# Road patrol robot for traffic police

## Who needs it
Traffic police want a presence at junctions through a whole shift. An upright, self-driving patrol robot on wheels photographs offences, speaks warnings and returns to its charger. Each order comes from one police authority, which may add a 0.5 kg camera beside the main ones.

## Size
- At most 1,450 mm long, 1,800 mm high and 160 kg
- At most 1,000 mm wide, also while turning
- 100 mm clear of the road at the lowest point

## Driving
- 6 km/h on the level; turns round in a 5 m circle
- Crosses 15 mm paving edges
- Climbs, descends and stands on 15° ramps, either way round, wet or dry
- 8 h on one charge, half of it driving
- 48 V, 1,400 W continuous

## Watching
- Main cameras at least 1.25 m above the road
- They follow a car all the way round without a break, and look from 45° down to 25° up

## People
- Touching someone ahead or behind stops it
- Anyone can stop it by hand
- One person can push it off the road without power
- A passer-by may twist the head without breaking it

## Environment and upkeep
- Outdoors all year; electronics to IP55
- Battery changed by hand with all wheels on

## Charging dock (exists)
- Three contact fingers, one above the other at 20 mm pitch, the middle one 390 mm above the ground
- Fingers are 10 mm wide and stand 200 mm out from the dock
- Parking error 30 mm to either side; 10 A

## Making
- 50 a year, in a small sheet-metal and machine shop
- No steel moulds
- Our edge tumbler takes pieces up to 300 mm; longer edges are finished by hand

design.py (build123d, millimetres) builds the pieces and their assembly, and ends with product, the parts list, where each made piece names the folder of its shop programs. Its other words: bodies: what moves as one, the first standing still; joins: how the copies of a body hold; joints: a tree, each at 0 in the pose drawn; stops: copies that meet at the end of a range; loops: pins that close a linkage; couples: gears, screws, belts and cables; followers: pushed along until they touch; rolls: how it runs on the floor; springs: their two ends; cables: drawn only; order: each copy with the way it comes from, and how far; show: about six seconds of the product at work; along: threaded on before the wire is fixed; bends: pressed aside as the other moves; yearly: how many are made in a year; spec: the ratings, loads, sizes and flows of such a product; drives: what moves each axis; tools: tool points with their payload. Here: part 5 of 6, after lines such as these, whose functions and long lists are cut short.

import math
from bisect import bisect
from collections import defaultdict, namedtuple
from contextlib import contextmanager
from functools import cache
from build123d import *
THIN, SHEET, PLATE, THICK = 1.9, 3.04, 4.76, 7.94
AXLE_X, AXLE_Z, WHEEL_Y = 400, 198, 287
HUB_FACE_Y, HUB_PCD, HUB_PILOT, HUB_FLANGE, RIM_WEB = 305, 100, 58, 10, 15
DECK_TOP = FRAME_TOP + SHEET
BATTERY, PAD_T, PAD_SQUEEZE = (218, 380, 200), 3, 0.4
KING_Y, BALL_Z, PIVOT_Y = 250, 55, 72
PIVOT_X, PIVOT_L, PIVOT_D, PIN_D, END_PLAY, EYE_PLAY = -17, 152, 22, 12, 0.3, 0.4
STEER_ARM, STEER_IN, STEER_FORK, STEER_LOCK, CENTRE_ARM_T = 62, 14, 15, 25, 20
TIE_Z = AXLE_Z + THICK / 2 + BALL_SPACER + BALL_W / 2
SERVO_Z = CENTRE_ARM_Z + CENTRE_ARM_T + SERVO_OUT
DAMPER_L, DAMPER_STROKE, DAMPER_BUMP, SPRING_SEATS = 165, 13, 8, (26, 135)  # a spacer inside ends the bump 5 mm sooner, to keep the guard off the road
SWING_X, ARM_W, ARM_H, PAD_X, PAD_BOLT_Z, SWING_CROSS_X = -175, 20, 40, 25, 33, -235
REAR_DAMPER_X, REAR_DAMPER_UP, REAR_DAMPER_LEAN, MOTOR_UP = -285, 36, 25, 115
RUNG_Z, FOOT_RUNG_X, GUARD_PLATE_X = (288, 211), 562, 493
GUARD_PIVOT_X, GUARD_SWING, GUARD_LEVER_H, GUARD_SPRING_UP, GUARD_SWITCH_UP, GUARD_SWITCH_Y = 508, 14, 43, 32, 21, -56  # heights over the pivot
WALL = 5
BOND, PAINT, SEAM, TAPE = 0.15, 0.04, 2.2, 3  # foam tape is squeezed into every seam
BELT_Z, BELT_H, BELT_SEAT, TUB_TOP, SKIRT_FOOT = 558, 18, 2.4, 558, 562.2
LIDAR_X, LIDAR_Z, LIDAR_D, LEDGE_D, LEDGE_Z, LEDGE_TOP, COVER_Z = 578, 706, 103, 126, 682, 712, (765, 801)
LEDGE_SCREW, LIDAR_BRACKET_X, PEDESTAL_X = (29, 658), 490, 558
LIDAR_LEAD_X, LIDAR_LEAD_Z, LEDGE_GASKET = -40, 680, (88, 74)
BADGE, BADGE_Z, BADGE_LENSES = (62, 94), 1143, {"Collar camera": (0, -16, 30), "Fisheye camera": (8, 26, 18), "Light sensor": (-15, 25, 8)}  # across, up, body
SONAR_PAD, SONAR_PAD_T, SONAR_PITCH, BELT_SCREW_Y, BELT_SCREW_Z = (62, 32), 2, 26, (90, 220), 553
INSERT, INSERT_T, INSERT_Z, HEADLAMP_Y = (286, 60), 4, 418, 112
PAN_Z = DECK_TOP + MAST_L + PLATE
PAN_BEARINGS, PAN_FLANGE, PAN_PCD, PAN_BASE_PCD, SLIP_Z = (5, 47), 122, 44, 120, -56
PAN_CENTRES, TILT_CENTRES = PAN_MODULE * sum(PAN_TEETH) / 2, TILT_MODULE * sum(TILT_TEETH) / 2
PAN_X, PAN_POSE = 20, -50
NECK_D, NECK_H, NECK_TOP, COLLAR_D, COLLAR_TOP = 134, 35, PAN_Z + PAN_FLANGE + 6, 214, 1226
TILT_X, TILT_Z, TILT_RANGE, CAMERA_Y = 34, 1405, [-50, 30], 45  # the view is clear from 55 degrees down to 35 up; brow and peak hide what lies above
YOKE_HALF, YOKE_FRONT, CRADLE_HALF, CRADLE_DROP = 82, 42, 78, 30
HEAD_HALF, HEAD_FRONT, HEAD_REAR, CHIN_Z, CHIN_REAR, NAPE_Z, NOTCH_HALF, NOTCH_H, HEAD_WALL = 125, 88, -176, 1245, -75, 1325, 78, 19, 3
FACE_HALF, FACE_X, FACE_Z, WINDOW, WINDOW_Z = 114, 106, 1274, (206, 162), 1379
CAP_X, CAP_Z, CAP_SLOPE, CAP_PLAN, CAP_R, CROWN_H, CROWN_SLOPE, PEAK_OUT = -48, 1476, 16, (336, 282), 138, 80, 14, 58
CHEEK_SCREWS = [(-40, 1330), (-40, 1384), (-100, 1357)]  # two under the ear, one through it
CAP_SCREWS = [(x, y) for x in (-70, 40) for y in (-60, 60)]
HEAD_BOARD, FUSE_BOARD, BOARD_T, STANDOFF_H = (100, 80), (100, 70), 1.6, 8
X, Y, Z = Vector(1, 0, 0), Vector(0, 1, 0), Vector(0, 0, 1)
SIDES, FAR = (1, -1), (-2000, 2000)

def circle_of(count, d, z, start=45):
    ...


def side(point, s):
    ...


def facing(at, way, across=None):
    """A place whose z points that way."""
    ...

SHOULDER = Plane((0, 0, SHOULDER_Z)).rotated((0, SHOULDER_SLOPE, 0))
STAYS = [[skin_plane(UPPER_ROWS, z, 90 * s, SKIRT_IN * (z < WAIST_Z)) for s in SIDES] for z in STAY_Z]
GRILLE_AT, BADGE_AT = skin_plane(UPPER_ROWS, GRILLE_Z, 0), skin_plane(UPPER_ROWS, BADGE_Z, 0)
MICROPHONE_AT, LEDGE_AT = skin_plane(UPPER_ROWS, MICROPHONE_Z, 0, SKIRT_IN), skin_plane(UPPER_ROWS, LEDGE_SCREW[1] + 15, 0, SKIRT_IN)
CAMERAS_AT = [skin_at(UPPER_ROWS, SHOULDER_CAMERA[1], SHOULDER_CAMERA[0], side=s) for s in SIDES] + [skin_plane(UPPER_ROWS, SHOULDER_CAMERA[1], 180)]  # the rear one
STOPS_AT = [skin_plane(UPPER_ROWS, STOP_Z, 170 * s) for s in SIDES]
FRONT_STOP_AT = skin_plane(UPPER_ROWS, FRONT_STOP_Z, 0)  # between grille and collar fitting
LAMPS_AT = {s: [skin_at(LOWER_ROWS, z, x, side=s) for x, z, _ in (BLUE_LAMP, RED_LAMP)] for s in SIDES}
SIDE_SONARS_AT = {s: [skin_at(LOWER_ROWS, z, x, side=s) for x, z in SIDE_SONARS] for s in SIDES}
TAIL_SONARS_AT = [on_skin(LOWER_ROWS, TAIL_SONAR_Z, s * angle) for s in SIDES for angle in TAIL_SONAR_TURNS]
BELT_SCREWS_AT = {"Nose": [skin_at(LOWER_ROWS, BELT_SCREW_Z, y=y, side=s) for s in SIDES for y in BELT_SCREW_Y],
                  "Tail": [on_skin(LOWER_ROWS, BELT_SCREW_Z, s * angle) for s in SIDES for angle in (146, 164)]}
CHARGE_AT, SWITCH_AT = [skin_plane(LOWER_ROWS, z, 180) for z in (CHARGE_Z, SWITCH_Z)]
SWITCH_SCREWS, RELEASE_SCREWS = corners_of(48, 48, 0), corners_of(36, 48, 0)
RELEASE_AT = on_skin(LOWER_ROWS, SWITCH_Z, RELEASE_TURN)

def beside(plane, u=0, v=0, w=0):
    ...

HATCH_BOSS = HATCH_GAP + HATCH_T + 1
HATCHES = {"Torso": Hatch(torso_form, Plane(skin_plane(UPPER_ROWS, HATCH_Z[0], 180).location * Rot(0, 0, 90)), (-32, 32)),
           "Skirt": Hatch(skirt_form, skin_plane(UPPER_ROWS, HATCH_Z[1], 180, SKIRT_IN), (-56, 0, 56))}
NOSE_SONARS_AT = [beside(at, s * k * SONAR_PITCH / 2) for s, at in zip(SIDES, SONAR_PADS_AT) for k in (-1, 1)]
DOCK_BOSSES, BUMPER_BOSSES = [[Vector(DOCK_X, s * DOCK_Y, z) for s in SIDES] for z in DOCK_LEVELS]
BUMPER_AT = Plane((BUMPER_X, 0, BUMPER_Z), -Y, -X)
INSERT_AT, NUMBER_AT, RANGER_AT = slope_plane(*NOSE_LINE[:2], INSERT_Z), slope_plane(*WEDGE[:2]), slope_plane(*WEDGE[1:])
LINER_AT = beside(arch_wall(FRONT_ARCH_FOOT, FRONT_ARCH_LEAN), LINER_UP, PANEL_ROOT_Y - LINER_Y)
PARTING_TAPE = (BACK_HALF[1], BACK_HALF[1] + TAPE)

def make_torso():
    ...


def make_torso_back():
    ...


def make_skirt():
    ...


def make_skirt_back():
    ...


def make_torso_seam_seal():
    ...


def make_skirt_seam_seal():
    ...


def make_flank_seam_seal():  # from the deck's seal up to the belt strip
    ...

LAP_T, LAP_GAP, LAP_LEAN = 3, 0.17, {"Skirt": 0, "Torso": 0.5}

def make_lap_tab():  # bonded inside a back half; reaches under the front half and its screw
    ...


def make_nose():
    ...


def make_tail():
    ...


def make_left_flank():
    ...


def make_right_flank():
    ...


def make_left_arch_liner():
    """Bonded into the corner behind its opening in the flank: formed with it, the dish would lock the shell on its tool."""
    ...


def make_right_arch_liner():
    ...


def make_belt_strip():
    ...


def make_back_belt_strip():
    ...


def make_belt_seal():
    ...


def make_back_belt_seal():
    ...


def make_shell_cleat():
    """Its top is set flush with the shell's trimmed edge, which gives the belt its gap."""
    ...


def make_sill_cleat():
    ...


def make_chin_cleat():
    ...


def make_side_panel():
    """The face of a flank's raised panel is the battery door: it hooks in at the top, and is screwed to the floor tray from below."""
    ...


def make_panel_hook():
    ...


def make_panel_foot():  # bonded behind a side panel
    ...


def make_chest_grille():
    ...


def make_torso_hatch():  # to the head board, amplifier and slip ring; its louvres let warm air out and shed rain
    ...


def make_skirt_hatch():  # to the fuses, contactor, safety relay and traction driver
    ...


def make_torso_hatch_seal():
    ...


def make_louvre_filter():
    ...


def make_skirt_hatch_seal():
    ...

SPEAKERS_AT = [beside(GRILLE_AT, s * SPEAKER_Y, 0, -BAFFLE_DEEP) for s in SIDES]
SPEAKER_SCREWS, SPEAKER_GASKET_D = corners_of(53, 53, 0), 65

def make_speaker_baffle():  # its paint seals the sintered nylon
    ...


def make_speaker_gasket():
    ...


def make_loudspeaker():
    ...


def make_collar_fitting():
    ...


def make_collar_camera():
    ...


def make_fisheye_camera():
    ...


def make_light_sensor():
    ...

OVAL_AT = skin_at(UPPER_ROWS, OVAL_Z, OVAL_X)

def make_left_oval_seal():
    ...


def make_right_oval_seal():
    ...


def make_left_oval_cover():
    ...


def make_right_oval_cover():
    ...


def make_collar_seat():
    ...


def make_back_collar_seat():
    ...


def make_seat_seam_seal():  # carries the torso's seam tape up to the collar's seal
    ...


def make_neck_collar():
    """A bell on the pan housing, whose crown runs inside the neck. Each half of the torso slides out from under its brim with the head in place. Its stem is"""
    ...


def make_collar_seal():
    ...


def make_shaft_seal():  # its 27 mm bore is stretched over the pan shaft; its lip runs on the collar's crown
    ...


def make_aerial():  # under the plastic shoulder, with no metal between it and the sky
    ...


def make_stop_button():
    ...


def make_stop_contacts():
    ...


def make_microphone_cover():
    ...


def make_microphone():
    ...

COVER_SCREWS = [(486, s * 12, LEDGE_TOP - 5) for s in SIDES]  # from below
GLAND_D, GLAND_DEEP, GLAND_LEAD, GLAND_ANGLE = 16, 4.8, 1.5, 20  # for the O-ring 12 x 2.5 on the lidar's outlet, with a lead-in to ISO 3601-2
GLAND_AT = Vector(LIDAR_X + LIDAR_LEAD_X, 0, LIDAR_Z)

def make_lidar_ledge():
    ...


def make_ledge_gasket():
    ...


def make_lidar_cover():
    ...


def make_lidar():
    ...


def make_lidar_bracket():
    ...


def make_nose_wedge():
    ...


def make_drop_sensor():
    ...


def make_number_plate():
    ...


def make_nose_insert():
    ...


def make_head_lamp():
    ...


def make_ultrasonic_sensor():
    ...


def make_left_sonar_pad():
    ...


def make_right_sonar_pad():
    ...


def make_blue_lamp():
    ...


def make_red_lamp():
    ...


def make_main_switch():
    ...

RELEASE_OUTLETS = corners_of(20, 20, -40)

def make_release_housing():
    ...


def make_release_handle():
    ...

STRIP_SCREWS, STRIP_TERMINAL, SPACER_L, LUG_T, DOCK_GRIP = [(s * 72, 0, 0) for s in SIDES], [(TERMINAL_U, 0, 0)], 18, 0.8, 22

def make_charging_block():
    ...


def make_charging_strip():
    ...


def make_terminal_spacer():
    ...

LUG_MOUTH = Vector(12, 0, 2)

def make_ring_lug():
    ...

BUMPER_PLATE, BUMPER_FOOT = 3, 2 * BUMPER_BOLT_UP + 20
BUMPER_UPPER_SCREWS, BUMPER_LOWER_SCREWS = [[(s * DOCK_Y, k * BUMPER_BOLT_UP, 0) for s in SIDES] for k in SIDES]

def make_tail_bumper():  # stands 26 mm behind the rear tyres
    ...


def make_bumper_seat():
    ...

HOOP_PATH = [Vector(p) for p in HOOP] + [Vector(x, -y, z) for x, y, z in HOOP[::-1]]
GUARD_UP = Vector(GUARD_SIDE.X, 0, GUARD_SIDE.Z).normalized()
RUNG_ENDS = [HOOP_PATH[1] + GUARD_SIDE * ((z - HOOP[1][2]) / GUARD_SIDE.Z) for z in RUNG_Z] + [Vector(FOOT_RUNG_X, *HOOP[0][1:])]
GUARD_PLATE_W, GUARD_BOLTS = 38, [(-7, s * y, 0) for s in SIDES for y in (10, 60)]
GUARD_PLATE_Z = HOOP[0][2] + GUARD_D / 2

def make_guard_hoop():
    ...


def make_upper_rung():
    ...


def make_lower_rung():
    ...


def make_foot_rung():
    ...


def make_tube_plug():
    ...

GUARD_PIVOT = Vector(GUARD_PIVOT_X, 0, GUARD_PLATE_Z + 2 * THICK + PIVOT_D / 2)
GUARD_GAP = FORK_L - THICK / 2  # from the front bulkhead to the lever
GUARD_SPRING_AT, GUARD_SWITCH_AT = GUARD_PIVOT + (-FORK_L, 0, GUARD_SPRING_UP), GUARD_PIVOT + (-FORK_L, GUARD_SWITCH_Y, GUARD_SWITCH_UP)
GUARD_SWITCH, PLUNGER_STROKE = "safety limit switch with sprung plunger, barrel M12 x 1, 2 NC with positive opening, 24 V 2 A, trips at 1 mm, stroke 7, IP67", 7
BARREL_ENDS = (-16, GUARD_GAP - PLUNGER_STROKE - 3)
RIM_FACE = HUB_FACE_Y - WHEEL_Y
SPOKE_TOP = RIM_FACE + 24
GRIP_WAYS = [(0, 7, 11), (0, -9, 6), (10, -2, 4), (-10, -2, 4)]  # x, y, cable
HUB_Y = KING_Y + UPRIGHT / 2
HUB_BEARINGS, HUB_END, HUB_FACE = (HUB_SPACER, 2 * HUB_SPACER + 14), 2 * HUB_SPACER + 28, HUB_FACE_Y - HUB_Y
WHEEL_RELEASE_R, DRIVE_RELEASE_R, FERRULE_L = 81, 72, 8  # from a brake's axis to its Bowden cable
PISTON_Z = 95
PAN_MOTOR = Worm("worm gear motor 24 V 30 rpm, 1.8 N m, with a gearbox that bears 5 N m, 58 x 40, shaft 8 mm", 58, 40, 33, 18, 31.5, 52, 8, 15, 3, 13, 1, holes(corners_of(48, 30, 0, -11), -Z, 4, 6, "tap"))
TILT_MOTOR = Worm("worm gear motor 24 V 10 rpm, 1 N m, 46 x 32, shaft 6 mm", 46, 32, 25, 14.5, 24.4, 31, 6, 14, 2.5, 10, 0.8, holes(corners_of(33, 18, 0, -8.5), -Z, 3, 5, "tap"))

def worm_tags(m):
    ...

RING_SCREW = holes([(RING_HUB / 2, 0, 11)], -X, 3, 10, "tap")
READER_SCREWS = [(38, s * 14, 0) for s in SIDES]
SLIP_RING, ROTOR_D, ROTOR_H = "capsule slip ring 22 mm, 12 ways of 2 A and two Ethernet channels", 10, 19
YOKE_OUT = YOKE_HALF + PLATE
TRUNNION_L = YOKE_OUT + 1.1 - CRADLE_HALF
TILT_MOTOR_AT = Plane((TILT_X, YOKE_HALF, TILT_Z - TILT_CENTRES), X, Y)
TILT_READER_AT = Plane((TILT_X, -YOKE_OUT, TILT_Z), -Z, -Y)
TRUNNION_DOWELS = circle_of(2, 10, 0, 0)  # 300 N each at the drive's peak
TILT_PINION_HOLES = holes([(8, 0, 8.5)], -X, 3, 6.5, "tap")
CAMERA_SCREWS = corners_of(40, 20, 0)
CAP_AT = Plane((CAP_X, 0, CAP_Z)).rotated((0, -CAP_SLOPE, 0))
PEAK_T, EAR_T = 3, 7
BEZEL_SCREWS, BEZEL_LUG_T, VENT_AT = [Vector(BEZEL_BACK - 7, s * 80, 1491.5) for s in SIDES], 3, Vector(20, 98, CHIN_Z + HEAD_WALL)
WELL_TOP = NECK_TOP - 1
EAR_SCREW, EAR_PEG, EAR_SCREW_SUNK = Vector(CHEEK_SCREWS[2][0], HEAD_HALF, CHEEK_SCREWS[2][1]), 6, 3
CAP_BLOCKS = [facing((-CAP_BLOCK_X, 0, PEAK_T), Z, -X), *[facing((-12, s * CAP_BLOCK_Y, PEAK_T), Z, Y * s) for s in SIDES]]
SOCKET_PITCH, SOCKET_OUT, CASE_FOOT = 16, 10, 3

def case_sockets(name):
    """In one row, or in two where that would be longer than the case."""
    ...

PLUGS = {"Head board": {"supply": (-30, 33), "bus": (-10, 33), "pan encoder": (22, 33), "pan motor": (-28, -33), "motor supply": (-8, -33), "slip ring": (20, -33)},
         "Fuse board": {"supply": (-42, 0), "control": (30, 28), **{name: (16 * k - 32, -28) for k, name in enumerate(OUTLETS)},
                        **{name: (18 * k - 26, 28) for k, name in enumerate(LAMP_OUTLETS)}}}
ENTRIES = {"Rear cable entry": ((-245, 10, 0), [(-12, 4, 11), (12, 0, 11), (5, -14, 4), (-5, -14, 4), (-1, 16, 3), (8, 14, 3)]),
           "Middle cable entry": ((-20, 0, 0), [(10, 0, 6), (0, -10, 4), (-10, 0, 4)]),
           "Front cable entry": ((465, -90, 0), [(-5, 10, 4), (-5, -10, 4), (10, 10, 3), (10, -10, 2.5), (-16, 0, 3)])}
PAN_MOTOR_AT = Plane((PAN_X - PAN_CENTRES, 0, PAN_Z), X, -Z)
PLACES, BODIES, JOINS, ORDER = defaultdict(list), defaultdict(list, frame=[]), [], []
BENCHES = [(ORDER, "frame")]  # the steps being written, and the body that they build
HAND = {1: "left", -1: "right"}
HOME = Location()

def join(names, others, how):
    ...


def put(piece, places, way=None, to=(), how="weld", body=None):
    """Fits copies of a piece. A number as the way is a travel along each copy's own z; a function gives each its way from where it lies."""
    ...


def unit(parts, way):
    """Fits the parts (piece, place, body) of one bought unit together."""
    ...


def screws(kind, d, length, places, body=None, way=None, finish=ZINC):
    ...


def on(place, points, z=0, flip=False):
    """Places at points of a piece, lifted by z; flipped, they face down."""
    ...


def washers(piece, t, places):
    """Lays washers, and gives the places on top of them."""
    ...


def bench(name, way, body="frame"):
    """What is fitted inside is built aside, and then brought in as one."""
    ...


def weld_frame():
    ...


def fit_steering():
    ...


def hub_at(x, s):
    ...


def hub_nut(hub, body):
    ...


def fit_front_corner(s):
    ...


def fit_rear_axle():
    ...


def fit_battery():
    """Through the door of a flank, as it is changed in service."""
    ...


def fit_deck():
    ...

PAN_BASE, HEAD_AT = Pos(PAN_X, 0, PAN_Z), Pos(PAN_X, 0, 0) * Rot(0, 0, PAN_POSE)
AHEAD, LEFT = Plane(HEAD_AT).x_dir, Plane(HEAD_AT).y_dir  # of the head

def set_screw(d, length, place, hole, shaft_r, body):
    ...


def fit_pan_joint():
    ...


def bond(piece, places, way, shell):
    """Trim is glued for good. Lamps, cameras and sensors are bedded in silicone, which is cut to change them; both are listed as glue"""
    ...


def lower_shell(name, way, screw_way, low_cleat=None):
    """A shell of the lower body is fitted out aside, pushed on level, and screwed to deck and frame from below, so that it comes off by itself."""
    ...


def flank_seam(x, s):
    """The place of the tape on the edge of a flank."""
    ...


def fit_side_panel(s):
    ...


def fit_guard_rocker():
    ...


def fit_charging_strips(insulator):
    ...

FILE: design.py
def fit_lower_body():
    for s in SIDES:
        with lower_shell(f"{HAND[s].capitalize()} flank", Y * s * 300, [-Z * 150, Y * s * 200], "Sill cleat") as shell:
            for x in (AXLE_X, -AXLE_X):
                bond("Flank seam seal", flank_seam(x, s), X * x / 40, shell)
            bond(f"{HAND[s].capitalize()} arch liner", HOME, side(LINER_AT.z_dir + Y, s) * -10, shell)
            bond("Ultrasonic sensor", [p.offset(BOND) for p in SIDE_SONARS_AT[s]], 30, shell)
            for piece, at in zip(("Blue lamp", "Red lamp"), LAMPS_AT[s]):
                bond(piece, at.offset(BOND), 20, shell)
    fit_battery()
    for s in SIDES:
        fit_side_panel(s)
    fit_guard_rocker()
    with lower_shell("Nose", X * 250, [-Z * 175, -X * 96, Y * 600], "Chin cleat") as shell:
        for s, pair in zip(SIDES, (NOSE_SONARS_AT[:2], NOSE_SONARS_AT[2:])):
            bond("Ultrasonic sensor", [p.offset(SONAR_PAD_T + BOND) for p in pair], 30, bond(f"{HAND[s].capitalize()} sonar pad", HOME, X * 20, shell))
        insert = bond("Nose insert", INSERT_AT.offset(1.5 * BOND), 20, shell)
        bond("Head lamp", [beside(INSERT_AT, s * HEADLAMP_Y, 0, INSERT_T + 2.5 * BOND) for s in SIDES], 35, insert)
        wedge = bond("Nose wedge", HOME, X * 30, shell)
        bond("Drop sensor", RANGER_AT, 15, wedge)
        bond("Number plate", NUMBER_AT.offset(BOND), 10, wedge)
    with lower_shell("Tail", -X * 200, lambda p: [-Z * 80, X * (-290 - p.X), Y * (math.copysign(40, p.Y) - p.Y), -Z * 400]) as shell:
        bond("Ultrasonic sensor", [p.offset(BOND) for p in TAIL_SONARS_AT], 30, shell)
        fit_charging_strips(bond("Charging block", HOME, -X * 20, shell))
        put("Main switch", SWITCH_AT.offset(-WALL - BOND), -35)
        screws("Button screw", 4, 12, on(SWITCH_AT, SWITCH_SCREWS, BOND))
        release = RELEASE_AT.offset(-WALL - 2 * BOND)
        put("Release housing", release, -20)
        screws("Button screw", 4, 12, on(RELEASE_AT, RELEASE_SCREWS, BOND / 2))
        put("Release handle", release, 35, body="release handle")
        put("Heat set insert", on(BUMPER_AT, BUMPER_LOWER_SCREWS), 6, bond("Bumper seat", HOME, -X * 20, shell), "press")
    screws("Button screw", 5, 30, [facing(p - X * DOCK_GRIP, -X) for p in DOCK_BOSSES])
    put("Tail bumper", BUMPER_AT, 30)
    screws("Button screw", 5, 30, on(BUMPER_AT, BUMPER_UPPER_SCREWS, BUMPER_PLATE))
    screws("Button screw", 4, 8, on(BUMPER_AT, BUMPER_LOWER_SCREWS, BUMPER_PLATE))
    with bench("guard", [-Z * 8, X * 80], "guard"):
        hoop = put("Guard hoop", HOME)
        for piece, end, up in zip(("Upper rung", "Lower rung", "Foot rung"), RUNG_ENDS, (GUARD_UP, GUARD_UP, X)):
            put(piece, facing((end.X, 0, end.Z), up, Y.cross(up)), -X * 100 if up == X else up * 35, hoop)
        put("Guard plate", Pos(GUARD_PLATE_X, 0, GUARD_PLATE_Z), 20, hoop)
        put("Tube plug", [facing(side(HOOP_PATH[0], s), -X) for s in SIDES], 15, hoop, "press")
    screws("Cap screw", 8, 16, on(PLACES["Guard plate"][0], GUARD_BOLTS, 0, True), "guard")


def fit_wheels():
    for s in SIDES:
        hub, body = hub_at(-AXLE_X, s), f"{HAND[s]} rear wheel"
        put("Axle key", hub * facing((6.5, 0, HUB_END / 2), X, Z), Z * 20, body=body)
        put("Rear hub", hub, 80, body=body)
        hub_nut(hub, body)
    for x, end in ((AXLE_X, "front"), (-AXLE_X, "rear")):
        for s in SIDES:
            wheel, body = hub_at(x, s) * Pos(0, 0, WHEEL_Y - HUB_Y), f"{HAND[s]} {end} wheel"
            unit([("Tyre", wheel, body), ("Rim", wheel, body), ("Centre cap", wheel * Pos(0, 0, SPOKE_TOP), body)], Y * s * 180)
            screws("Cap screw", 10, 25, on(wheel, circle_of(4, HUB_PCD, 0), RIM_FACE + RIM_WEB), body)


@contextmanager
def back_half(name, seats, seals, way):
    """The back of skirt or torso is fitted out aside and pushed on from behind; its hatch is shut on heat-set inserts."""
    hatch = HATCHES[name]
    with bench(f"{name.lower()} back", way):
        shell = put(f"{name} back", HOME)
        put("Heat set insert", [p.offset(-BOND) for p in hatch.screws], 6, shell, "press")
        bond("Lap tab", [facing(p.offset(-WALL - LAP_GAP).origin, -p.z_dir, -X) * Rot(0, -LAP_LEAN[name], 0) for p in seats], 10, shell)
        bond(f"{name} seam seal", seals, X * 30, shell)
        bond(f"{name} hatch seal", HOME, hatch.at.z_dir * 20, shell)
        yield shell
    with bench(f"{name.lower()} hatch", hatch.at.z_dir * 30):
        cover = put(f"{name} hatch", HOME)
        if name == "Torso":
            bond("Louvre filter", HOME, hatch.at.z_dir * -20, cover)
    screws("Button screw", 4, 16, [p.offset(HATCH_BOSS) for p in hatch.screws])


@contextmanager
def front_half(name, seats, way):
    """The front comes off forward after four screws, with the head in place, and opens the way to computer and fuse board."""
    with bench(name.lower(), way):
        yield put(name, HOME)
    screws("Button screw", 5, 20, [p.offset(BOND) for p in seats])


def fit_upper_body():
    low, high = STAYS[0] + STAYS[1], STAYS[2] + STAYS[3]
    with back_half("Skirt", low, [HOME, Pos(sum(PARTING_TAPE), 0, 0) * Rot(0, 0, 180)], [Z * 24, -X * 480]) as shell:
        bond("Back belt seal", HOME, -Z * 20, shell)
        bond("Back belt strip", HOME, -X * 480, shell)
    with front_half("Skirt", low, [Z * 6, X * 640]) as shell:
        bond("Belt seal", HOME, -Z * 20, shell)
        bond("Belt strip", HOME, X * 640, shell)
        bond("Ledge gasket", HOME, LEDGE_AT.z_dir * 20, shell)
        bond("Microphone", MICROPHONE_AT.offset(2 * BOND), 25, shell)
        bond("Microphone cover", HOME, MICROPHONE_AT.z_dir * 20, shell)
    screws("Tapping screw", 2.9, 13, [p.offset(BELT_SEAT) for seats in BELT_SCREWS_AT.values() for p in seats], finish="blackened steel")
    with bench("lidar", X * 80):
        put("Lidar ledge", HOME)
        put("Lidar seal", Pos(GLAND_AT - Z * (GLAND_DEEP - 1.3)), 10)  # with silicone grease
        put("Lidar", Pos(LIDAR_X, 0, LIDAR_Z), 20)
        screws("Cap screw", 6, 20, washers("Washer m6", 1.6, [facing((LIDAR_X, 0, LEDGE_Z + 12), -Z)]))
        put("Lidar cover", HOME, 30)
        screws("Tapping screw", 3.9, 13, [facing(p, -Z) for p in COVER_SCREWS])
    screws("Cap screw", 5, 70, washers("Washer m5", 1, [facing((PEDESTAL_X - 7, s * LEDGE_SCREW[0], LEDGE_SCREW[1]), X) for s in SIDES]))
    with back_half("Torso", high, [HOME], -X * 300) as back:
        bond("Fisheye camera", [p.offset(BOND) for p in CAMERAS_AT], 35, back)
        for s in SIDES:
            for piece in ("oval cover", "oval seal"):
                bond(f"{HAND[s].capitalize()} {piece}", HOME, side(OVAL_AT.z_dir, s) * 20, back)
        put("Stop button", [p.offset(BOND) for p in STOPS_AT], 20)
        put("Stop contacts", [p.offset(-WALL - 0.3) for p in STOPS_AT], -20)
        bond("Aerial", beside(SHOULDER, -160, 0, -WALL - BOND), -20, back)
        bond("Seat seam seal", Pos(PAN_X, 0, -BOND / 2), X * 30, bond("Back collar seat", Pos(PAN_X, 0, 0), 20, back))
    with front_half("Torso", high, X * 350) as shell:
        baffle = bond("Speaker baffle", HOME, GRILLE_AT.z_dir * -20, shell)
        bond("Speaker gasket", [at.offset(SEAM - TAPE) for at in SPEAKERS_AT], -20, baffle)
        put("Loudspeaker", SPEAKERS_AT, -20)
        screws("Tapping screw", 2.9, 9.5, [p for at in SPEAKERS_AT for p in on(at, SPEAKER_SCREWS, -2.5, True)])
        bond("Chest grille", HOME, GRILLE_AT.z_dir * 20, shell)
        fitting = bond("Collar fitting", HOME, BADGE_AT.z_dir * 20, shell)
        for piece, (u, v, _) in BADGE_LENSES.items():
            bond(piece, beside(BADGE_AT, u, v, 4 + BOND), 50, fitting)
        bond("Collar seat", Pos(PAN_X, 0, 0), 20, shell)
        put("Stop button", FRONT_STOP_AT.offset(BOND), 20)
        put("Stop contacts", FRONT_STOP_AT.offset(-WALL - 0.3), -20)


def fit_head():
    at = lambda place: HEAD_AT * Location(place)
    cradle, motor = at(Pos(TILT_X, 0, TILT_Z - SHEET - CRADLE_DROP)), at(TILT_MOTOR_AT)
    put("Neck seal", at(Pos(0, 0, WELL_TOP - 5.4)), 20, put("Neck", at(Pos(0, 0, NECK_TOP)), 60, body="head"), "glue", "head")
    put("Yoke", HEAD_AT, 20, body="head")
    BENCHES.append((ORDER, "head"))
    screws("Cap screw", 5, 20, on(HEAD_AT, circle_of(4, PAN_PCD, 0), NECK_TOP + PLATE))
    unit([*[(piece, motor, None) for piece in ("Tilt gearbox", "Tilt motor", "Tilt motor tags")], ("Tilt motor shaft", motor, "tilt pinion")], LEFT * -20)
    screws("Button screw", 3, 8, on(motor, [h.at for h in TILT_MOTOR.screws], PLATE))
    put("Tilt pinion", motor, 20, body="tilt pinion")
    set_screw(3, 5, motor, TILT_PINION_HOLES, TILT_MOTOR.flat, "tilt pinion")
    put("Camera cradle", cradle, AHEAD * 80, body="cameras")
    for s, piece in zip(SIDES, ("Tilt gear", "Trunnion")):
        seat, end = [at(facing((TILT_X, s * y, TILT_Z), Y * s, X)) for y in (YOKE_OUT, CRADLE_HALF)]
        outer, inner = unit([("Tilt bearing outer", seat, None), ("Tilt bearing inner", seat, "cameras")], LEFT * s * 10)
        join([outer], ["Yoke-1"], "press")
        with bench(piece.lower(), LEFT * s * 20, "cameras"):
            journal = put(piece, end)
            for pin, place in zip(("Trunnion dowel", "Trunnion diamond pin"), on(end, TRUNNION_DOWELS, -3)):
                put(pin, place, -10, journal, "press")
        put("Trunnion screw", on(end, [(0, 0)], -SHEET, True), 12, body="cameras")
    ring = end * Pos(0, 0, TRUNNION_L)
    put("Tilt encoder ring", ring, 20, body="cameras")
    set_screw(3, 5, ring, RING_SCREW, 7.495, "cameras")
    put("Encoder reader", at(TILT_READER_AT), 20)
    screws("Button screw", 3, 16, on(at(TILT_READER_AT), READER_SCREWS, 10))
    for s, piece in zip(SIDES, ("Night camera", "Zoom camera")):
        put(piece, cradle * Pos(0, s * CAMERA_Y, SHEET), AHEAD * 100, body="cameras")
        screws("Button screw", 3, 8, on(PLACES[piece][0], CAMERA_SCREWS, -SHEET, True), "cameras")
    for s in SIDES:
        with bench(f"{HAND[s]} cheek", LEFT * s * 130, "head"):
            cheek = put(f"{HAND[s].capitalize()} cheek", HEAD_AT)
            bond("Head vent", at(Pos(side(VENT_AT, s))), [Z * 40, LEFT * s * -130], cheek)
            for tape in ("Crown seal", "Chin seal") if s > 0 else ():
                bond(tape, HEAD_AT, LEFT * -20, cheek)
        screws("Button screw", 4, 12, [at(facing((x, s * (YOKE_OUT + 6), z), Y * s)) for x, z in CHEEK_SCREWS[:2]])
        ear = put(f"{HAND[s].capitalize()} ear", HEAD_AT, LEFT * s * 20)
        screws("Cap screw", 4, 40, at(facing(side(EAR_SCREW - Y * EAR_SCREW_SUNK, s), Y * s)))
        for inlay in ("Ear lens", "Ear cover"):
            bond(inlay, at(facing((0, s * (HEAD_HALF + 6 + BOND) + 2, EAR_SCREW.Z), -Y, X)), LEFT * s * 10, ear)
    with bench("face", [Z * 7, AHEAD * 90], "head"):
        bezel = put("Face bezel", HEAD_AT)
        bond("Face window", at(facing((FACE_X - 2, 0, WINDOW_Z), X, Y)), 10, bezel)
        bond("Bezel gasket", HEAD_AT, AHEAD * -70, bezel)
    screws("Tapping screw", 2.9, 9.5, [at(Pos(p + Z * BEZEL_LUG_T)) for p in BEZEL_SCREWS])
    up = Plane(at(CAP_AT)).z_dir * 40
    with bench("cap plate", up, "head"):
        plate = put("Cap plate", at(CAP_AT))
        bond("Peak", at(beside(CAP_AT, (CAP_PLAN[0] - CAP_PLAN[1]) / 2)), -10, plate)
    screws("Tapping screw", 3.9, 13, on(at(CAP_AT), CAP_SCREWS, PEAK_T))
    with bench("cap", up, "head"):
        cap = put("Cap", at(CAP_AT))
        bond("Cap block", [at(CAP_AT) * p for p in CAP_BLOCKS], -30, cap)
    for seat in PLACES["Cap block"]:
        screws("Tapping screw", 3.9, 13, seat * facing(-Z * PEAK_T, -Z), way=[up * -0.4, Plane(seat).x_dir * 60])
    BENCHES.pop()


weld_frame()
fit_steering()
fit_front_corner(1)
fit_front_corner(-1)
fit_rear_axle()
fit_deck()
fit_pan_joint()
fit_lower_body()
fit_wheels()
fit_head()
fit_upper_body()

# ==== Cables
End = namedtuple("End", "body at way lead")  # way: as the cable leaves
BODY_OF = {copy: body for body, members in BODIES.items() for copy in members}
CABLE_BEND = 3.3  # radius in diameters


def end(piece, k, at, way, lead=0):
    place = Plane(PLACES[piece][k - 1] * facing(at, way))
    return End(BODY_OF[f"{piece}-{k}"], place.origin, place.z_dir, lead)


def via(at, way, body="frame"):
    place = Plane((HEAD_AT if body == "head" else HOME) * facing(at, way))
    return End(body, place.origin, place.z_dir, 0)


def grip(k, way):
    return end("Cable grip", k, (*GRIP_WAYS[way][:2], -3), Z, 40)


def through_deck(where, way, start, stop):
    """The corners above and below a hole of a cable entry."""
    (x, y, _), ways = ENTRIES[f"{where} cable entry"]
    return [(x + ways[way][0], y + ways[way][1], z) for z in (start, stop)]


def wheel_brake(s, behind=6, level=PLATE + 1):
    """Lead and release cable of a wheel brake hang side by side in a bow behind the damper, and pass over the king pin."""
    tie = Vector(AXLE_X - 68 - behind, s * 80, 362)
    return tie + Z * 48, via(tie, Z), end("Wheel brake", 1 + (s < 0), (WHEEL_RELEASE_R, -s * behind, level), -Z)


def release(k):
    return end("Release housing", 1, RELEASE_OUTLETS[k], -Z)


def socket(name, k):
    return end(name, 1, Vector(case_sockets(name)[k]) + Y * SOCKET_OUT, Y)


def plug(board, name, pin=0):
    return end(board, 1, Vector(*PLUGS[board][name], BOARD_T) + X * pin, Z, 28)


def tail(piece, k=1):
    deep = {"Collar camera": 46, "Fisheye camera": 28, "Light sensor": 20, "Microphone": 18, "Head lamp": 30, "Ultrasonic sensor": 24, "Loudspeaker": 35, "Blue lamp": 14, "Red lamp": 14}
    return end(piece, k, -Z * deep[piece], -Z)


def over_edge(lead):
    """An end below the deck's edge, and the corner above it."""
    return lead, lead.at + lead.way * 9 + Z * (DECK_TOP + 17 - lead.at.Z)


def sonar(k):
    return over_edge(tail("Ultrasonic sensor", k))


def battery(y):
    return end("Battery", 1, (-80, y, BATTERY[2] + 14), -X)


def stop_terminal(k, s):
    return end("Stop contacts", k, (0, s * 10, -42), -Z)


def rotor(x, y):
    return via((x, y, PAN_Z + SLIP_Z - SHEET + ROTOR_H), Z, "head")


def in_head(*corners):
    return [(HEAD_AT * Pos(p)).position for p in corners]


def cable(d, *route, colour="black"):
    """Straights and bends from end to end, through the corners between. Between two ends in a row it hangs free."""
    through, radius = [], CABLE_BEND * d
    ends = [k for k, e in enumerate(route) if isinstance(e, End)]
    for first, last in zip(ends[::2], ends[1::2]):
        a, b = route[first], route[last]
        line = [a.at, a.at + a.way * max(a.lead, radius + 1), *map(Vector, route[first + 1:last]), b.at + b.way * max(b.lead, radius + 1), b.at]
        through.append((a.body, a.at, a.way))
        for p, corner, q in zip(line, line[1:], line[2:]):
            come, go = (corner - p).normalized(), (q - corner).normalized()
            reach = radius * math.tan(math.radians(come.get_angle(go) / 2))
            through += [(a.body, corner - come * reach, come), (a.body, corner + go * reach, go)] if reach > 1 else [(a.body, corner, (q - p).normalized())]
        through.append((b.body, b.at, -b.way))
    if len(ends) % 2:
        through.append((route[-1].body, route[-1].at, -route[-1].way))
    return {"d": d, "finish": f"{colour} rubber", "through": [[body, list(at), list(way)] for body, at, way in through]}


# Each cable holds all the cores of its circuit: those of 11 mm two of 6 mm2 from battery to main fuse, or the motor's three phases of 4 mm2 in a screen; those of 9 mm
# two of 4 mm2, those of 5 to 7 mm cores of 1.5 mm2, and each charging lead one of 2.5 mm2. The 48 V cores have XLPE insulation for 125 C.
# Plugs and the ties along frame and mast are left out
# Supply rails
#   48 V, 33 A, held to 1,400 W by the computer: battery with its own 60 A fuse > main switch > 10 A fuse > converters, and > 40 A slow fuse > contactor > traction driver (25 A, 60 A for seconds).
#     Contactor > 10 A steering fuse > steering driver (4 A).
#     The battery is charged with 10 A through its 15 A fuse and the three strips (plus, minus, pilot), which its own switch keeps dead off the dock.
#   24 V, 8 A: converter > the head board's controller, and > safety relay > contactor coil, drive brake (1 A), brake controller (1.7 A) and the head board's motor inlet (2.2 A).
#   12 V, 15 A: converter > fuse board > computer, network switch, router, recorder, amplifier, three lamp outlets and their control plug, each behind a fuse.
# What reaches what
#   Drive motor and its encoder: a cable each from the traction driver. Steering servo and its encoder: from the steering driver.
#   Drive brake: from the safety relay, whose contact lies in series with the traction driver's release contact. Wheel brakes: a cable each from the brake controller,
#     which has a contact of its own and sets their torque while the robot drives. Without power, three Bowden cables (grey) from the handle on the tail open all three.
#   Pan motor (1.5 A peak) and pan encoder: head board. Tilt motor (0.6 A peak) and tilt encoder: head board, through the slip ring.
#   Stop buttons (in series, two channels), guard switch, tail bumper and the release handle's switch: to the safety relay. It drops the contactor, takes the torque off both drivers,
#     cuts the pan and tilt motors, and lets all three brakes close. Once they are released, the operator resets the relay through the computer.
#   CAN: computer > inertial unit > traction driver > steering driver > brake controller > battery. RS-485: computer > head board, and > ultrasonic and drop sensors.
#   Ethernet with 12 V: network switch > lidar, and through the slip ring > both head cameras. Body cameras: recorder. Light sensor: collar camera. Fans: computer. Aerial: router.
CABLES = [
    cable(11, battery(20), (-190, 50, 440), (-300, 50, 440), (-350, -15, 462), end("Main switch", 1, (15, 0, -52), -Z), colour="orange"),
    cable(11, end("Main switch", 1, (-15, 0, -52), -Z), (-350, 45, 475), (-285, 45, 475), *through_deck("Rear", 1, 475, 635), (-250, 95, 635), socket("Main fuse", 1), colour="orange"),
    cable(9, socket("Main fuse", 0), (-224, 54, 640), (-226, -46, 640), socket("Contactor", 3), colour="orange"),
    cable(9, socket("Contactor", 1), socket("Traction driver", 1), colour="orange"),
    cable(11, socket("Traction driver", 0), (-257, -60, 620), *through_deck("Rear", 0, 620, 440), (-155, -93, 440), grip(1, 0),
          via((-315, -80, 302), Z * 2 - X, "swing arm"), end("Drive motor", 1, (18, -80, MOTOR_UP + 49), X), colour="orange"),
    cable(4, socket("Safety relay", 5), (-280, 45, 560), (-280, -4, 560), *through_deck("Rear", 3, 560, 470), (-230, -100, 470), (-230, -100, 360),
          (-200, -100, 360), grip(1, 3), end("Drive brake", 1, (43.5, -116, MOTOR_UP), X)),
    cable(4, socket("Traction driver", 2), (-281, -92, 580), (-281, -30, 580), *through_deck("Rear", 2, 580, 470), (-210, -20, 450), (-150, -20, 450), (-150, -20, 380),
          (-150, -70, 380), grip(1, 2), via((-320, -100, 335), -X, "swing arm"), (-334, -157, 313), end("Drive encoder", 1, (25, -157, MOTOR_UP), X)),
    cable(7, socket("Contactor", 0), (-240, -130, 540), (-240, -140, 540), socket("Steering fuse", 0), colour="orange"),
    cable(6, socket("Steering fuse", 1), (-180, -150, 540), (-40, -150, 540), socket("Steering driver", 0), colour="orange"),
    cable(6, socket("Steering driver", 4), (30, -130, 550), (30, -20, 550), (30, -20, 590), *through_deck("Middle", 0, 590, 451), grip(2, 1), end("Steering servo", 1, (-46, 10, 146), -X), colour="orange"),
    cable(4, socket("Steering driver", 5), (60, -160, 570), (-20, -160, 570), (-20, -50, 570), *through_deck("Middle", 1, 570, 460), grip(2, 3), end("Steering servo", 1, (-46, -10, 146), -X)),
    cable(4, socket("Steering driver", 3), (90, -162, 532), (190, -162, 532), socket("Brake controller", 0)),
    cable(4, socket("Brake controller", 1), (200, -165, 552), (30, -150, 570), (30, -30, 570), (-10, -30, 570), *through_deck("Middle", 2, 570, 460), (-60, -20, 450), (-100, -20, 450), (-100, -20, 430), battery(-35)),
    cable(4, socket("Traction driver", 5), (-250, -140, 550), (0, -140, 550), socket("Steering driver", 1)),
    cable(4, end("Ring lug", 1, LUG_MOUTH, X), (-452, -24, 375), (-448, -24, 410), (-170, -24, 410), battery(-20)),
    cable(4, end("Ring lug", 2, LUG_MOUTH, X, 24), (-456, -14, 395), (-440, -14, 416), (-170, -14, 416), battery(-10), colour="yellow"),
    cable(4, end("Ring lug", 3, LUG_MOUTH, X, 34), (-440, -4, 416), (-170, -4, 416), battery(0), colour="red"),
    cable(6, socket("Main fuse", 2), (-230, 100, 530), (-230, 150, 530), (-180, 150, 530), socket("Converter 12v", 2), colour="orange"),
    cable(5, socket("Converter 12v", 1), (-130, 130, 530), (-130, -140, 530), socket("Converter 24v", 1), colour="orange"),
    cable(6, socket("Converter 12v", 0), (-100, 150, 570), (-50, 150, 570), plug("Fuse board", "supply"), colour="red"),
    cable(5, socket("Converter 24v", 0), (-170, -130, 530), (-280, -130, 530), (-280, 110, 530), socket("Safety relay", 0), colour="red"),
    cable(4, socket("Safety relay", 4), (-270, 60, 540), (-270, -60, 540), (-240, -60, 540), socket("Contactor", 2)),
    cable(4, socket("Safety relay", 3), (-270, 70, 530), (-270, -80, 530), socket("Traction driver", 3), colour="yellow"),
    cable(4, socket("Safety relay", 2), (-260, 110, 540), (30, 110, 540), (30, -130, 540), socket("Steering driver", 2), colour="yellow"),
    cable(4, socket("Safety relay", 1), (-270, 125, 562), (115, 125, 562), (115, -158, 562), (190, -158, 562), socket("Brake controller", 2), colour="red"),
    cable(4, socket("Brake controller", 3), (410, -162, 548), (420, -80, 556), *through_deck("Front", 0, 556, 470), (455, 66, 470), (326, 66, 470), *wheel_brake(1)),
    cable(4, socket("Brake controller", 4), (460, -162, 540), *through_deck("Front", 1, 550, 470), (440, -66, 470), (326, -66, 470), *wheel_brake(-1)),
    *[cable(5, release(k), (-330, s * 105, 466), (270, s * 105, 466), (325, s * 100, 450), *wheel_brake(s, 0, PLATE - FERRULE_L), colour="dark grey") for s, k in ((1, 2), (-1, 0))],
    cable(5, release(1), (-395, -60, 436), (-410, -10, 428), (-457, 10, 428), via((-440, 50, 428), -X), end("Drive brake", 1, (0, FERRULE_L - 110, MOTOR_UP + DRIVE_RELEASE_R), Y), colour="dark grey"),
    cable(4, socket("Safety relay", 11), (-270, 60, 580), (-270, 60, 950), (-50, 60, 950), (-50, -90, 950), plug("Head board", "motor supply"), colour="red"),
    cable(3, socket("Safety relay", 7), (-270, 160, 550), (420, 160, 550), (420, -50, 545), *through_deck("Front", 4, 545, 470), (445, -48, 440), (438, GUARD_SWITCH_Y, 300),
          (433, GUARD_SWITCH_Y, 240), end("Guard switch", 1, (0, 0, BARREL_ENDS[0] - 5), -Z), colour="yellow"),
    cable(3, socket("Safety relay", 12), (-237, 78, 560), *through_deck("Rear", 5, 560, 455), (-290, 70, 455), (-468, 70, 455), (-468, 30, 340), (-468, 0, 320),
          end("Tail bumper", 1, (0, 0, -16), -Z), colour="yellow"),
    cable(3, socket("Safety relay", 13), (-246, 62, 560), *through_deck("Rear", 4, 560, 482), (-290, 20, 482), (-330, -50, 478), (-400, -50, 455), release(3), colour="yellow"),
    cable(4, socket("Safety relay", 8), (-260, 120, 580), (-260, 120, 850), (-260, 60, 850), stop_terminal(1, -1), colour="yellow"),
    cable(4, stop_terminal(1, 1), stop_terminal(2, 1), colour="yellow"),
    cable(4, stop_terminal(2, -1), (-200, -45, 880), (-200, -45, 980), (90, -45, 980), stop_terminal(3, -1), colour="yellow"),
    cable(4, stop_terminal(3, 1), (90, -30, 995), (-180, -30, 995), (-180, -30, 840), (-260, 110, 840), (-260, 110, 580), socket("Safety relay", 9), colour="yellow"),
    cable(5, socket("Converter 24v", 2), (-110, -110, 600), (-110, -110, 950), (-70, -110, 950), plug("Head board", "supply"), colour="red"),
    cable(5, plug("Fuse board", "computer"), (90, 120, 570), (90, 40, 570), (170, 40, 570), socket("Computer", 6), colour="red"),
    cable(4, plug("Fuse board", "switch"), (50, 170, 640), (50, 20, 640), (20, 20, 640), socket("Network switch", 5), colour="red"),
    cable(4, plug("Fuse board", "router"), (0, 150, 610), (0, 150, 640), (0, 10, 640), (0, 10, 740), socket("Router", 0), colour="red"),
    cable(4, plug("Fuse board", "recorder"), (-10, 150, 610), (-10, 150, 640), (-10, 10, 640), (-10, 10, 770), socket("Recorder", 6), colour="red"),
    cable(4, plug("Fuse board", "amplifier"), (-40, 140, 610), (-40, 140, 890), (-40, 30, 890), (-40, 30, 920), socket("Amplifier", 4), colour="red"),
    cable(4, socket("Computer", 5), (190, 30, 570), (100, 30, 570), (100, 30, 660), (30, 30, 660), socket("Network switch", 1), colour="blue"),
    cable(4, socket("Computer", 2), (170, -40, 580), (100, -40, 580), (100, -40, 660), (20, -40, 660), socket("Inertial unit", 1)),
    cable(4, socket("Computer", 1), (190, -40, 570), (90, -40, 570), (90, -110, 570), (90, -110, 950), (30, -110, 950), plug("Head board", "bus")),
    cable(3, socket("Computer", 4), (190, 20, 570), (100, 20, 570), (100, 20, 790), (20, 20, 790), (20, 20, 890), socket("Amplifier", 3)),
    cable(3, socket("Computer", 7), (190, 40, 580), (90, 40, 580), (90, 180, 580), plug("Fuse board", "control")),
    cable(3, socket("Computer", 8), (210, 30, 580), (110, 30, 580), (80, 40, 580), (-290, 40, 580), (-290, 80, 580), socket("Safety relay", 10)),
    cable(2.5, socket("Computer", 3), (220, 0, 610), (220, 0, 630), (350, 0, 630), end("Fan", 1, (-40, -22, 12), -X)),
    cable(2.5, socket("Computer", 3), (220, -10, 610), (220, -10, 630), (350, -10, 630), end("Fan", 2, (40, -22, 12), X)),
    cable(4, socket("Inertial unit", 0), (-60, -50, 660), (-280, -50, 660), (-280, -50, 570), (-280, -100, 570), socket("Traction driver", 4)),
    cable(5, socket("Network switch", 0), (50, 30, 670), (400, 30, 670), (460, 0, LIDAR_LEAD_Z), end("Lidar", 1, (LIDAR_LEAD_X, 0, -8), -Z), colour="blue"),
    cable(4, socket("Network switch", 2), (0, 20, 690), (0, 20, 750), socket("Router", 1), colour="blue"),
    cable(5, socket("Router", 2), (-40, -20, 810), (-140, -20, 810), (-140, -60, 810), (-140, -60, 1190), end("Aerial", 1, (0, -40, -7), -Y)),
    cable(4, socket("Network switch", 4), (-30, 30, 730), (-30, 30, 780), socket("Recorder", 5), colour="blue"),
    cable(4, socket("Network switch", 3), (-20, 30, 690), (-20, 30, 980), end("Slip ring", 1, (4, 6, -36), -Z), colour="blue"),
    cable(4, socket("Network switch", 6), (-10, 20, 720), (-10, 20, 980), end("Slip ring", 1, (4, -6, -36), -Z), colour="blue"),
    cable(4, plug("Head board", "slip ring"), end("Slip ring", 1, (-7, 0, -36), -Z)),
    cable(3, plug("Head board", "pan encoder"), (50, -10, 970), (50, 60, 970), (50, 60, 1100), end("Encoder reader", 1, (46, 0, 5), X)),
    cable(2, plug("Head board", "pan motor", -1.25), (-90, -90, 980), (-90, -90, 1130), (-90, -30, 1130), (-140, -30, 1130), end("Pan motor tags", 1, worm_tags(PAN_MOTOR)[0] + Z * 1.4, Z), colour="red"),
    cable(2, plug("Head board", "pan motor", 1.25), (-90, -80, 970), (-90, -80, 1120), (-90, -30, 1120), (-160, -30, 1120), end("Pan motor tags", 1, worm_tags(PAN_MOTOR)[1] + Z * 1.4, Z)),
    cable(3, socket("Recorder", 0), (-10, 10, 850), (-10, 10, 1020), (70, 10, 1020), tail("Collar camera")),
    cable(3, socket("Recorder", 1), (-10, 0, 850), (-10, 0, 1030), (80, 0, 1030), (80, 0, 1090), tail("Fisheye camera", 4)),
    cable(2.5, tail("Light sensor"), (94, -12, 1135), tail("Collar camera")),
    cable(3, socket("Recorder", 2), (-30, 30, 840), (-30, 30, 1110), (-30, 100, 1110), tail("Fisheye camera", 1)),
    cable(3, socket("Recorder", 3), (-30, 20, 830), (-30, 20, 1110), (-30, -100, 1110), tail("Fisheye camera", 2)),
    cable(3, socket("Recorder", 4), (-40, 20, 830), (-40, 20, 1110), (-170, 20, 1110), tail("Fisheye camera", 3)),
    cable(3, socket("Amplifier", 0), (40, 40, 910), (110, 40, 910), tail("Loudspeaker", 1)),
    cable(3, socket("Amplifier", 1), (40, -10, 910), (110, -10, 910), tail("Loudspeaker", 2)),
    cable(3, socket("Amplifier", 2), (30, 30, 910), (100, 30, 910), (100, 30, 680), (330, 30, 680), tail("Microphone")),
    cable(3, plug("Fuse board", "left lamps"), *over_edge(tail("Blue lamp", 1))[::-1]),
    cable(3, *over_edge(tail("Blue lamp", 1)), (110, 290, 550), (-130, 290, 550), *over_edge(tail("Red lamp", 1))[::-1]),
    cable(3, plug("Fuse board", "right lamps"), (50, 220, 560), (110, 220, 560), (110, 160, 540), (110, -290, 540), *over_edge(tail("Blue lamp", 2))[::-1]),
    cable(3, *over_edge(tail("Blue lamp", 2)), (110, -290, 550), (-130, -290, 550), *over_edge(tail("Red lamp", 2))[::-1]),
    cable(3, plug("Fuse board", "head lamps"), (60, 220, 560), (470, 220, 560), (470, -50, 560), *through_deck("Front", 2, 560, 450), tail("Head lamp", 2)),
    cable(3, tail("Head lamp", 1), tail("Head lamp", 2)),
    cable(2.5, socket("Computer", 0), (200, -36, 570), (130, -36, 570), (130, -50, 550), (130, -270, 550), (290, -270, 550), *sonar(6)[::-1]),
    cable(2.5, *sonar(5), (270, -280, 550), (-250, -280, 550), *sonar(7)[::-1]),
    cable(2.5, *sonar(8), (-310, -240, 550), (-310, -170, 550), (-450, -170, 550), (-450, -150, 550), tail("Ultrasonic sensor", 15)),
    cable(2.5, tail("Ultrasonic sensor", 16), (-460, -80, 550), (-460, 80, 550), tail("Ultrasonic sensor", 14)),
    cable(2.5, tail("Ultrasonic sensor", 13), (-440, 150, 550), (-440, 170, 550), (-300, 170, 550), (-300, 240, 550), *sonar(4)[::-1]),
    cable(2.5, *sonar(3), (-260, 280, 560), (270, 280, 560), *sonar(1)[::-1]),
    cable(2.5, *sonar(2), (330, 260, 550), (500, 260, 550), (500, 10, 550), (550, 10, 550), (570, 4, 535), (580, 4, 518), (598, 4, 518), end("Drop sensor", 1, (4, 8, -7.9), -Z)),
    cable(2.5, end("Drop sensor", 1, (-4, 8, -7.9), -Z), (598, -4, 518), (580, -4, 518), (570, -4, 535), (550, -20, 550), (550, -100, 550), (500, -100, 550),
          *through_deck("Front", 3, 550, 470), tail("Ultrasonic sensor", 12)),
    cable(2.5, tail("Ultrasonic sensor", 11), tail("Ultrasonic sensor", 9)),
    *[cable(2.5, tail("Ultrasonic sensor", k), tail("Ultrasonic sensor", k + 1)) for k in range(1, 16, 2)],

    *[cable(3.5, rotor(0, s * 3.8), *in_head((0, s * 3.8, 1305)), via((-50, s * 24, 1285), X, "head"), end(piece, 1, (back, 0, CRADLE_DROP), -X), colour="blue")
      for s, piece, back in ((1, "Night camera", -36), (-1, "Zoom camera", -45))],
    *[cable(1.6, rotor(-4, s), *in_head((-4, s, 1296), (TILT_X + tag.X, 48 - 2 * s, 1296), (TILT_X + tag.X, 48 - 2 * s, TILT_Z - TILT_CENTRES - tag.Y)),
            end("Tilt motor tags", 1, tag - Z * 1.4, -Z), colour=colour) for s, tag, colour in zip(SIDES, worm_tags(TILT_MOTOR), ("red", "black"))],
    cable(3, rotor(4, 0), *in_head((4, 0, 1298), (62, -40, 1298), (62, -YOKE_OUT - 5, 1298), (TILT_X, -YOKE_OUT - 5, 1325)), end("Encoder reader", 2, (46, 0, 5), X)),
]


def joint(name, kind, base, moves, at, axis, limits=None, **more):
    return {"name": name, "type": kind, "on": base, "moves": moves, "at": list(at), "axis": list(axis), **({"range": limits} if limits else {}), **more}


def pin_loop(a, b, at, axis=None):
    return {"between": [a, b], "at": list(at), **({"axis": list(axis)} if axis else {"type": "ball"})}


FRONT_SWING, REAR_SWING = [-7, 4.9], [-6, 3.9]  # drop and rise; the dampers' spacers end the rise
TILT_AT, TILT_PINION_AT = [(HEAD_AT * Pos(TILT_X, 0, z)).position for z in (TILT_Z, TILT_Z - TILT_CENTRES)]
JOINTS = [
    joint("steering", "hinge", "frame", "steering arm", (AXLE_X, 0, SERVO_Z), Z, [-STEER_LOCK, STEER_LOCK]),
    joint("rear suspension", "hinge", "frame", "swing arm", (SWING_X, 0, AXLE_Z), Y, REAR_SWING),
    joint("pan", "hinge", "frame", "head", (PAN_X, 0, PAN_Z), Z),
    joint("pan motor", "hinge", "frame", "pan pinion", PAN_MOTOR_AT.origin, Z),
    joint("tilt", "hinge", "head", "cameras", TILT_AT, -LEFT, TILT_RANGE),
    joint("tilt motor", "hinge", "head", "tilt pinion", TILT_PINION_AT, -LEFT),
    joint("guard", "hinge", "frame", "guard", GUARD_PIVOT, -Y, [0, GUARD_SWING]),
    joint("guard switch", "slide", "frame", "guard plunger", GUARD_SWITCH_AT + X * BARREL_ENDS[1], -X, [0, PLUNGER_STROKE]),
    joint("brake release", "hinge", "frame", "release handle", RELEASE_AT.origin, RELEASE_AT.z_dir, [0, 90], holds_by=["Release housing-1", "Release handle-1"]),
]
LOOPS = []
SPRINGS = [{"copy": "Guard spring-1", "from": ["frame", list(GUARD_SPRING_AT)], "to": ["guard", list(GUARD_SPRING_AT + X * GUARD_GAP)]}]
STOPS = [{"joint": "guard", "at": at, "between": [piece, "Guard fork-1"]} for at, piece in ((0, "Nose plate-1"), (GUARD_SWING, "Guard lever-1"))]
STOPS += [{"joint": "guard switch", "at": at, "between": ["Guard switch plunger-1", "Guard switch-1"]} for at in (0, PLUNGER_STROKE)]
BUFFERS = [[f"Damper buffer-{k + 1}", f"Damper body-{k + 1}"] for k in range(4)]
for s, hand in HAND.items():
    JOINTS += [
        joint(f"{hand} suspension", "hinge", "frame", f"{hand} lower wishbone", (AXLE_X + PIVOT_X, s * PIVOT_Y, AXLE_Z - BALL_Z), X * s, FRONT_SWING),
        joint(f"{hand} upper pivot", "hinge", "frame", f"{hand} upper wishbone", (AXLE_X + PIVOT_X, s * PIVOT_Y, AXLE_Z + BALL_Z), X * s),
        joint(f"{hand} king pin", "ball", f"{hand} lower wishbone", f"{hand} knuckle", (AXLE_X, s * KING_Y, AXLE_Z - BALL_Z), Z),
        joint(f"{hand} tie", "ball", "steering arm", f"{hand} tie rod", (AXLE_X - STEER_ARM, s * STEER_FORK, TIE_Z), Y * s),
        joint(f"{hand} front hub", "hinge", f"{hand} knuckle", f"{hand} front wheel", (AXLE_X, s * WHEEL_Y, AXLE_Z), Y),
        joint(f"{hand} drive", "hinge", "swing arm", f"{hand} rear wheel", (-AXLE_X, s * WHEEL_Y, AXLE_Z), Y),
    ]
    LOOPS += [pin_loop(f"{hand} upper wishbone", f"{hand} knuckle", (AXLE_X, s * KING_Y, AXLE_Z + BALL_Z)),
              pin_loop(f"{hand} tie rod", f"{hand} knuckle", (AXLE_X - STEER_ARM, s * (KING_Y - STEER_IN), TIE_Z))]
for k, (name, lower) in enumerate([(f"{hand} front", f"{hand} upper wishbone") for hand in HAND.values()] + [(f"{hand} rear", "swing arm") for hand in HAND.values()]):
    strut = Plane(PLACES["Damper body"][k])
    JOINTS += [joint(f"{name} eye", "hinge", "frame", f"{name} damper", strut.offset(DAMPER_L).origin, strut.y_dir),
               joint(f"{name} stroke", "slide", f"{name} damper", f"{name} piston", strut.offset(PISTON_Z).origin, strut.z_dir, [-DAMPER_STROKE, DAMPER_BUMP])]
    LOOPS.append(pin_loop(f"{name} piston", lower, strut.origin, strut.y_dir))
    SPRINGS.append({"copy": f"Damper spring-{k + 1}", "from": [f"{name} piston", list(strut.offset(SPRING_SEATS[0]).origin)], "to": [f"{name} damper", list(strut.offset(SPRING_SEATS[1]).origin)]})
    STOPS += [{"joint": f"{name} stroke", "at": at, "between": [f"Damper rod-{k + 1}", f"Damper body-{k + 1}"]} for at in (DAMPER_BUMP, -DAMPER_STROKE)]

if __name__ == "__main__":
    assembly = Compound(children=[
        *[place * make_torso() for place in PLACES["Torso"]],  # Torso
        *[place * make_torso_back() for place in PLACES["Torso back"]],  # Torso back
        *[place * make_skirt() for place in PLACES["Skirt"]],  # Skirt
        *[place * make_skirt_back() for place in PLACES["Skirt back"]],  # Skirt back
        *[place * make_torso_seam_seal() for place in PLACES["Torso seam seal"]],  # Torso seam seal
        *[place * make_skirt_seam_seal() for place in PLACES["Skirt seam seal"]],  # Skirt seam seal
        *[place * make_flank_seam_seal() for place in PLACES["Flank seam seal"]],  # Flank seam seal
        *[place * make_lap_tab() for place in PLACES["Lap tab"]],  # Lap tab
        *[place * make_nose() for place in PLACES["Nose"]],  # Nose
        *[place * make_tail() for place in PLACES["Tail"]],  # Tail
        *[place * make_left_flank() for place in PLACES["Left flank"]],  # Left flank
        *[place * make_right_flank() for place in PLACES["Right flank"]],  # Right flank
        *[place * make_left_arch_liner() for place in PLACES["Left arch liner"]],  # Left arch liner
        *[place * make_right_arch_liner() for place in PLACES["Right arch liner"]],  # Right arch liner
        *[place * make_belt_strip() for place in PLACES["Belt strip"]],  # Belt strip
        *[place * make_back_belt_strip() for place in PLACES["Back belt strip"]],  # Back belt strip
        *[place * make_belt_seal() for place in PLACES["Belt seal"]],  # Belt seal
        *[place * make_back_belt_seal() for place in PLACES["Back belt seal"]],  # Back belt seal
        *[place * make_shell_cleat() for place in PLACES["Shell cleat"]],  # Shell cleat
        *[place * make_sill_cleat() for place in PLACES["Sill cleat"]],  # Sill cleat
        *[place * make_chin_cleat() for place in PLACES["Chin cleat"]],  # Chin cleat
        *[place * make_side_panel() for place in PLACES["Side panel"]],  # Side panel
        *[place * make_panel_hook() for place in PLACES["Panel hook"]],  # Panel hook
        *[place * make_panel_foot() for place in PLACES["Panel foot"]],  # Panel foot
        *[place * make_chest_grille() for place in PLACES["Chest grille"]],  # Chest grille
        *[place * make_torso_hatch() for place in PLACES["Torso hatch"]],  # Torso hatch
        *[place * make_skirt_hatch() for place in PLACES["Skirt hatch"]],  # Skirt hatch
        *[place * make_torso_hatch_seal() for place in PLACES["Torso hatch seal"]],  # Torso hatch seal
        *[place * make_louvre_filter() for place in PLACES["Louvre filter"]],  # Louvre filter
        *[place * make_skirt_hatch_seal() for place in PLACES["Skirt hatch seal"]],  # Skirt hatch seal
        *[place * make_speaker_baffle() for place in PLACES["Speaker baffle"]],  # Speaker baffle
        *[place * make_speaker_gasket() for place in PLACES["Speaker gasket"]],  # Speaker gasket
        *[place * make_loudspeaker() for place in PLACES["Loudspeaker"]],  # Loudspeaker
        *[place * make_collar_fitting() for place in PLACES["Collar fitting"]],  # Collar fitting
        *[place * make_collar_camera() for place in PLACES["Collar camera"]],  # Collar camera
        *[place * make_fisheye_camera() for place in PLACES["Fisheye camera"]],  # Fisheye camera
        *[place * make_light_sensor() for place in PLACES["Light sensor"]],  # Light sensor
        *[place * make_left_oval_seal() for place in PLACES["Left oval seal"]],  # Left oval seal
        *[place * make_right_oval_seal() for place in PLACES["Right oval seal"]],  # Right oval seal
        *[place * make_left_oval_cover() for place in PLACES["Left oval cover"]],  # Left oval cover
        *[place * make_right_oval_cover() for place in PLACES["Right oval cover"]],  # Right oval cover
        *[place * make_collar_seat() for place in PLACES["Collar seat"]],  # Collar seat
        *[place * make_back_collar_seat() for place in PLACES["Back collar seat"]],  # Back collar seat
        *[place * make_seat_seam_seal() for place in PLACES["Seat seam seal"]],  # Seat seam seal
        *[place * make_neck_collar() for place in PLACES["Neck collar"]],  # Neck collar
        *[place * make_collar_seal() for place in PLACES["Collar seal"]],  # Collar seal
        *[place * make_shaft_seal() for place in PLACES["Shaft seal"]],  # Shaft seal
        *[place * make_aerial() for place in PLACES["Aerial"]],  # Aerial
        *[place * make_stop_button() for place in PLACES["Stop button"]],  # Stop button
        *[place * make_stop_contacts() for place in PLACES["Stop contacts"]],  # Stop contacts
        *[place * make_microphone_cover() for place in PLACES["Microphone cover"]],  # Microphone cover
        *[place * make_microphone() for place in PLACES["Microphone"]],  # Microphone
        *[place * make_lidar_ledge() for place in PLACES["Lidar ledge"]],  # Lidar ledge
        *[place * make_ledge_gasket() for place in PLACES["Ledge gasket"]],  # Ledge gasket
        *[place * make_lidar_cover() for place in PLACES["Lidar cover"]],  # Lidar cover
        *[place * make_lidar() for place in PLACES["Lidar"]],  # Lidar
        *[place * make_lidar_bracket() for place in PLACES["Lidar bracket"]],  # Lidar bracket
        *[place * make_nose_wedge() for place in PLACES["Nose wedge"]],  # Nose wedge
        *[place * make_drop_sensor() for place in PLACES["Drop sensor"]],  # Drop sensor
        *[place * make_number_plate() for place in PLACES["Number plate"]],  # Number plate
        *[place * make_nose_insert() for place in PLACES["Nose insert"]],  # Nose insert
        *[place * make_head_lamp() for place in PLACES["Head lamp"]],  # Head lamp
        *[place * make_ultrasonic_sensor() for place in PLACES["Ultrasonic sensor"]],  # Ultrasonic sensor
        *[place * make_left_sonar_pad() for place in PLACES["Left sonar pad"]],  # Left sonar pad
        *[place * make_right_sonar_pad() for place in PLACES["Right sonar pad"]],  # Right sonar pad
        *[place * make_blue_lamp() for place in PLACES["Blue lamp"]],  # Blue lamp
        *[place * make_red_lamp() for place in PLACES["Red lamp"]],  # Red lamp
        *[place * make_main_switch() for place in PLACES["Main switch"]],  # Main switch
        *[place * make_release_housing() for place in PLACES["Release housing"]],  # Release housing
        *[place * make_release_handle() for place in PLACES["Release handle"]],  # Release handle
        *[place * make_charging_block() for place in PLACES["Charging block"]],  # Charging block
        *[place * make_charging_strip() for place in PLACES["Charging strip"]],  # Charging strip
        *[place * make_terminal_spacer() for place in PLACES["Terminal spacer"]],  # Terminal spacer
        *[place * make_ring_lug() for place in PLACES["Ring lug"]],  # Ring lug
        *[place * make_tail_bumper() for place in PLACES["Tail bumper"]],  # Tail bumper
        *[place * make_bumper_seat() for place in PLACES["Bumper seat"]],  # Bumper seat
        *[place * make_guard_hoop() for place in PLACES["Guard hoop"]],  # Guard hoop
        *[place * make_upper_rung() for place in PLACES["Upper rung"]],  # Upper rung
        *[place * make_lower_rung() for place in PLACES["Lower rung"]],  # Lower rung
        *[place * make_foot_rung() for place in PLACES["Foot rung"]],  # Foot rung
        *[place * make_tube_plug() for place in PLACES["Tube plug"]],  # Tube plug
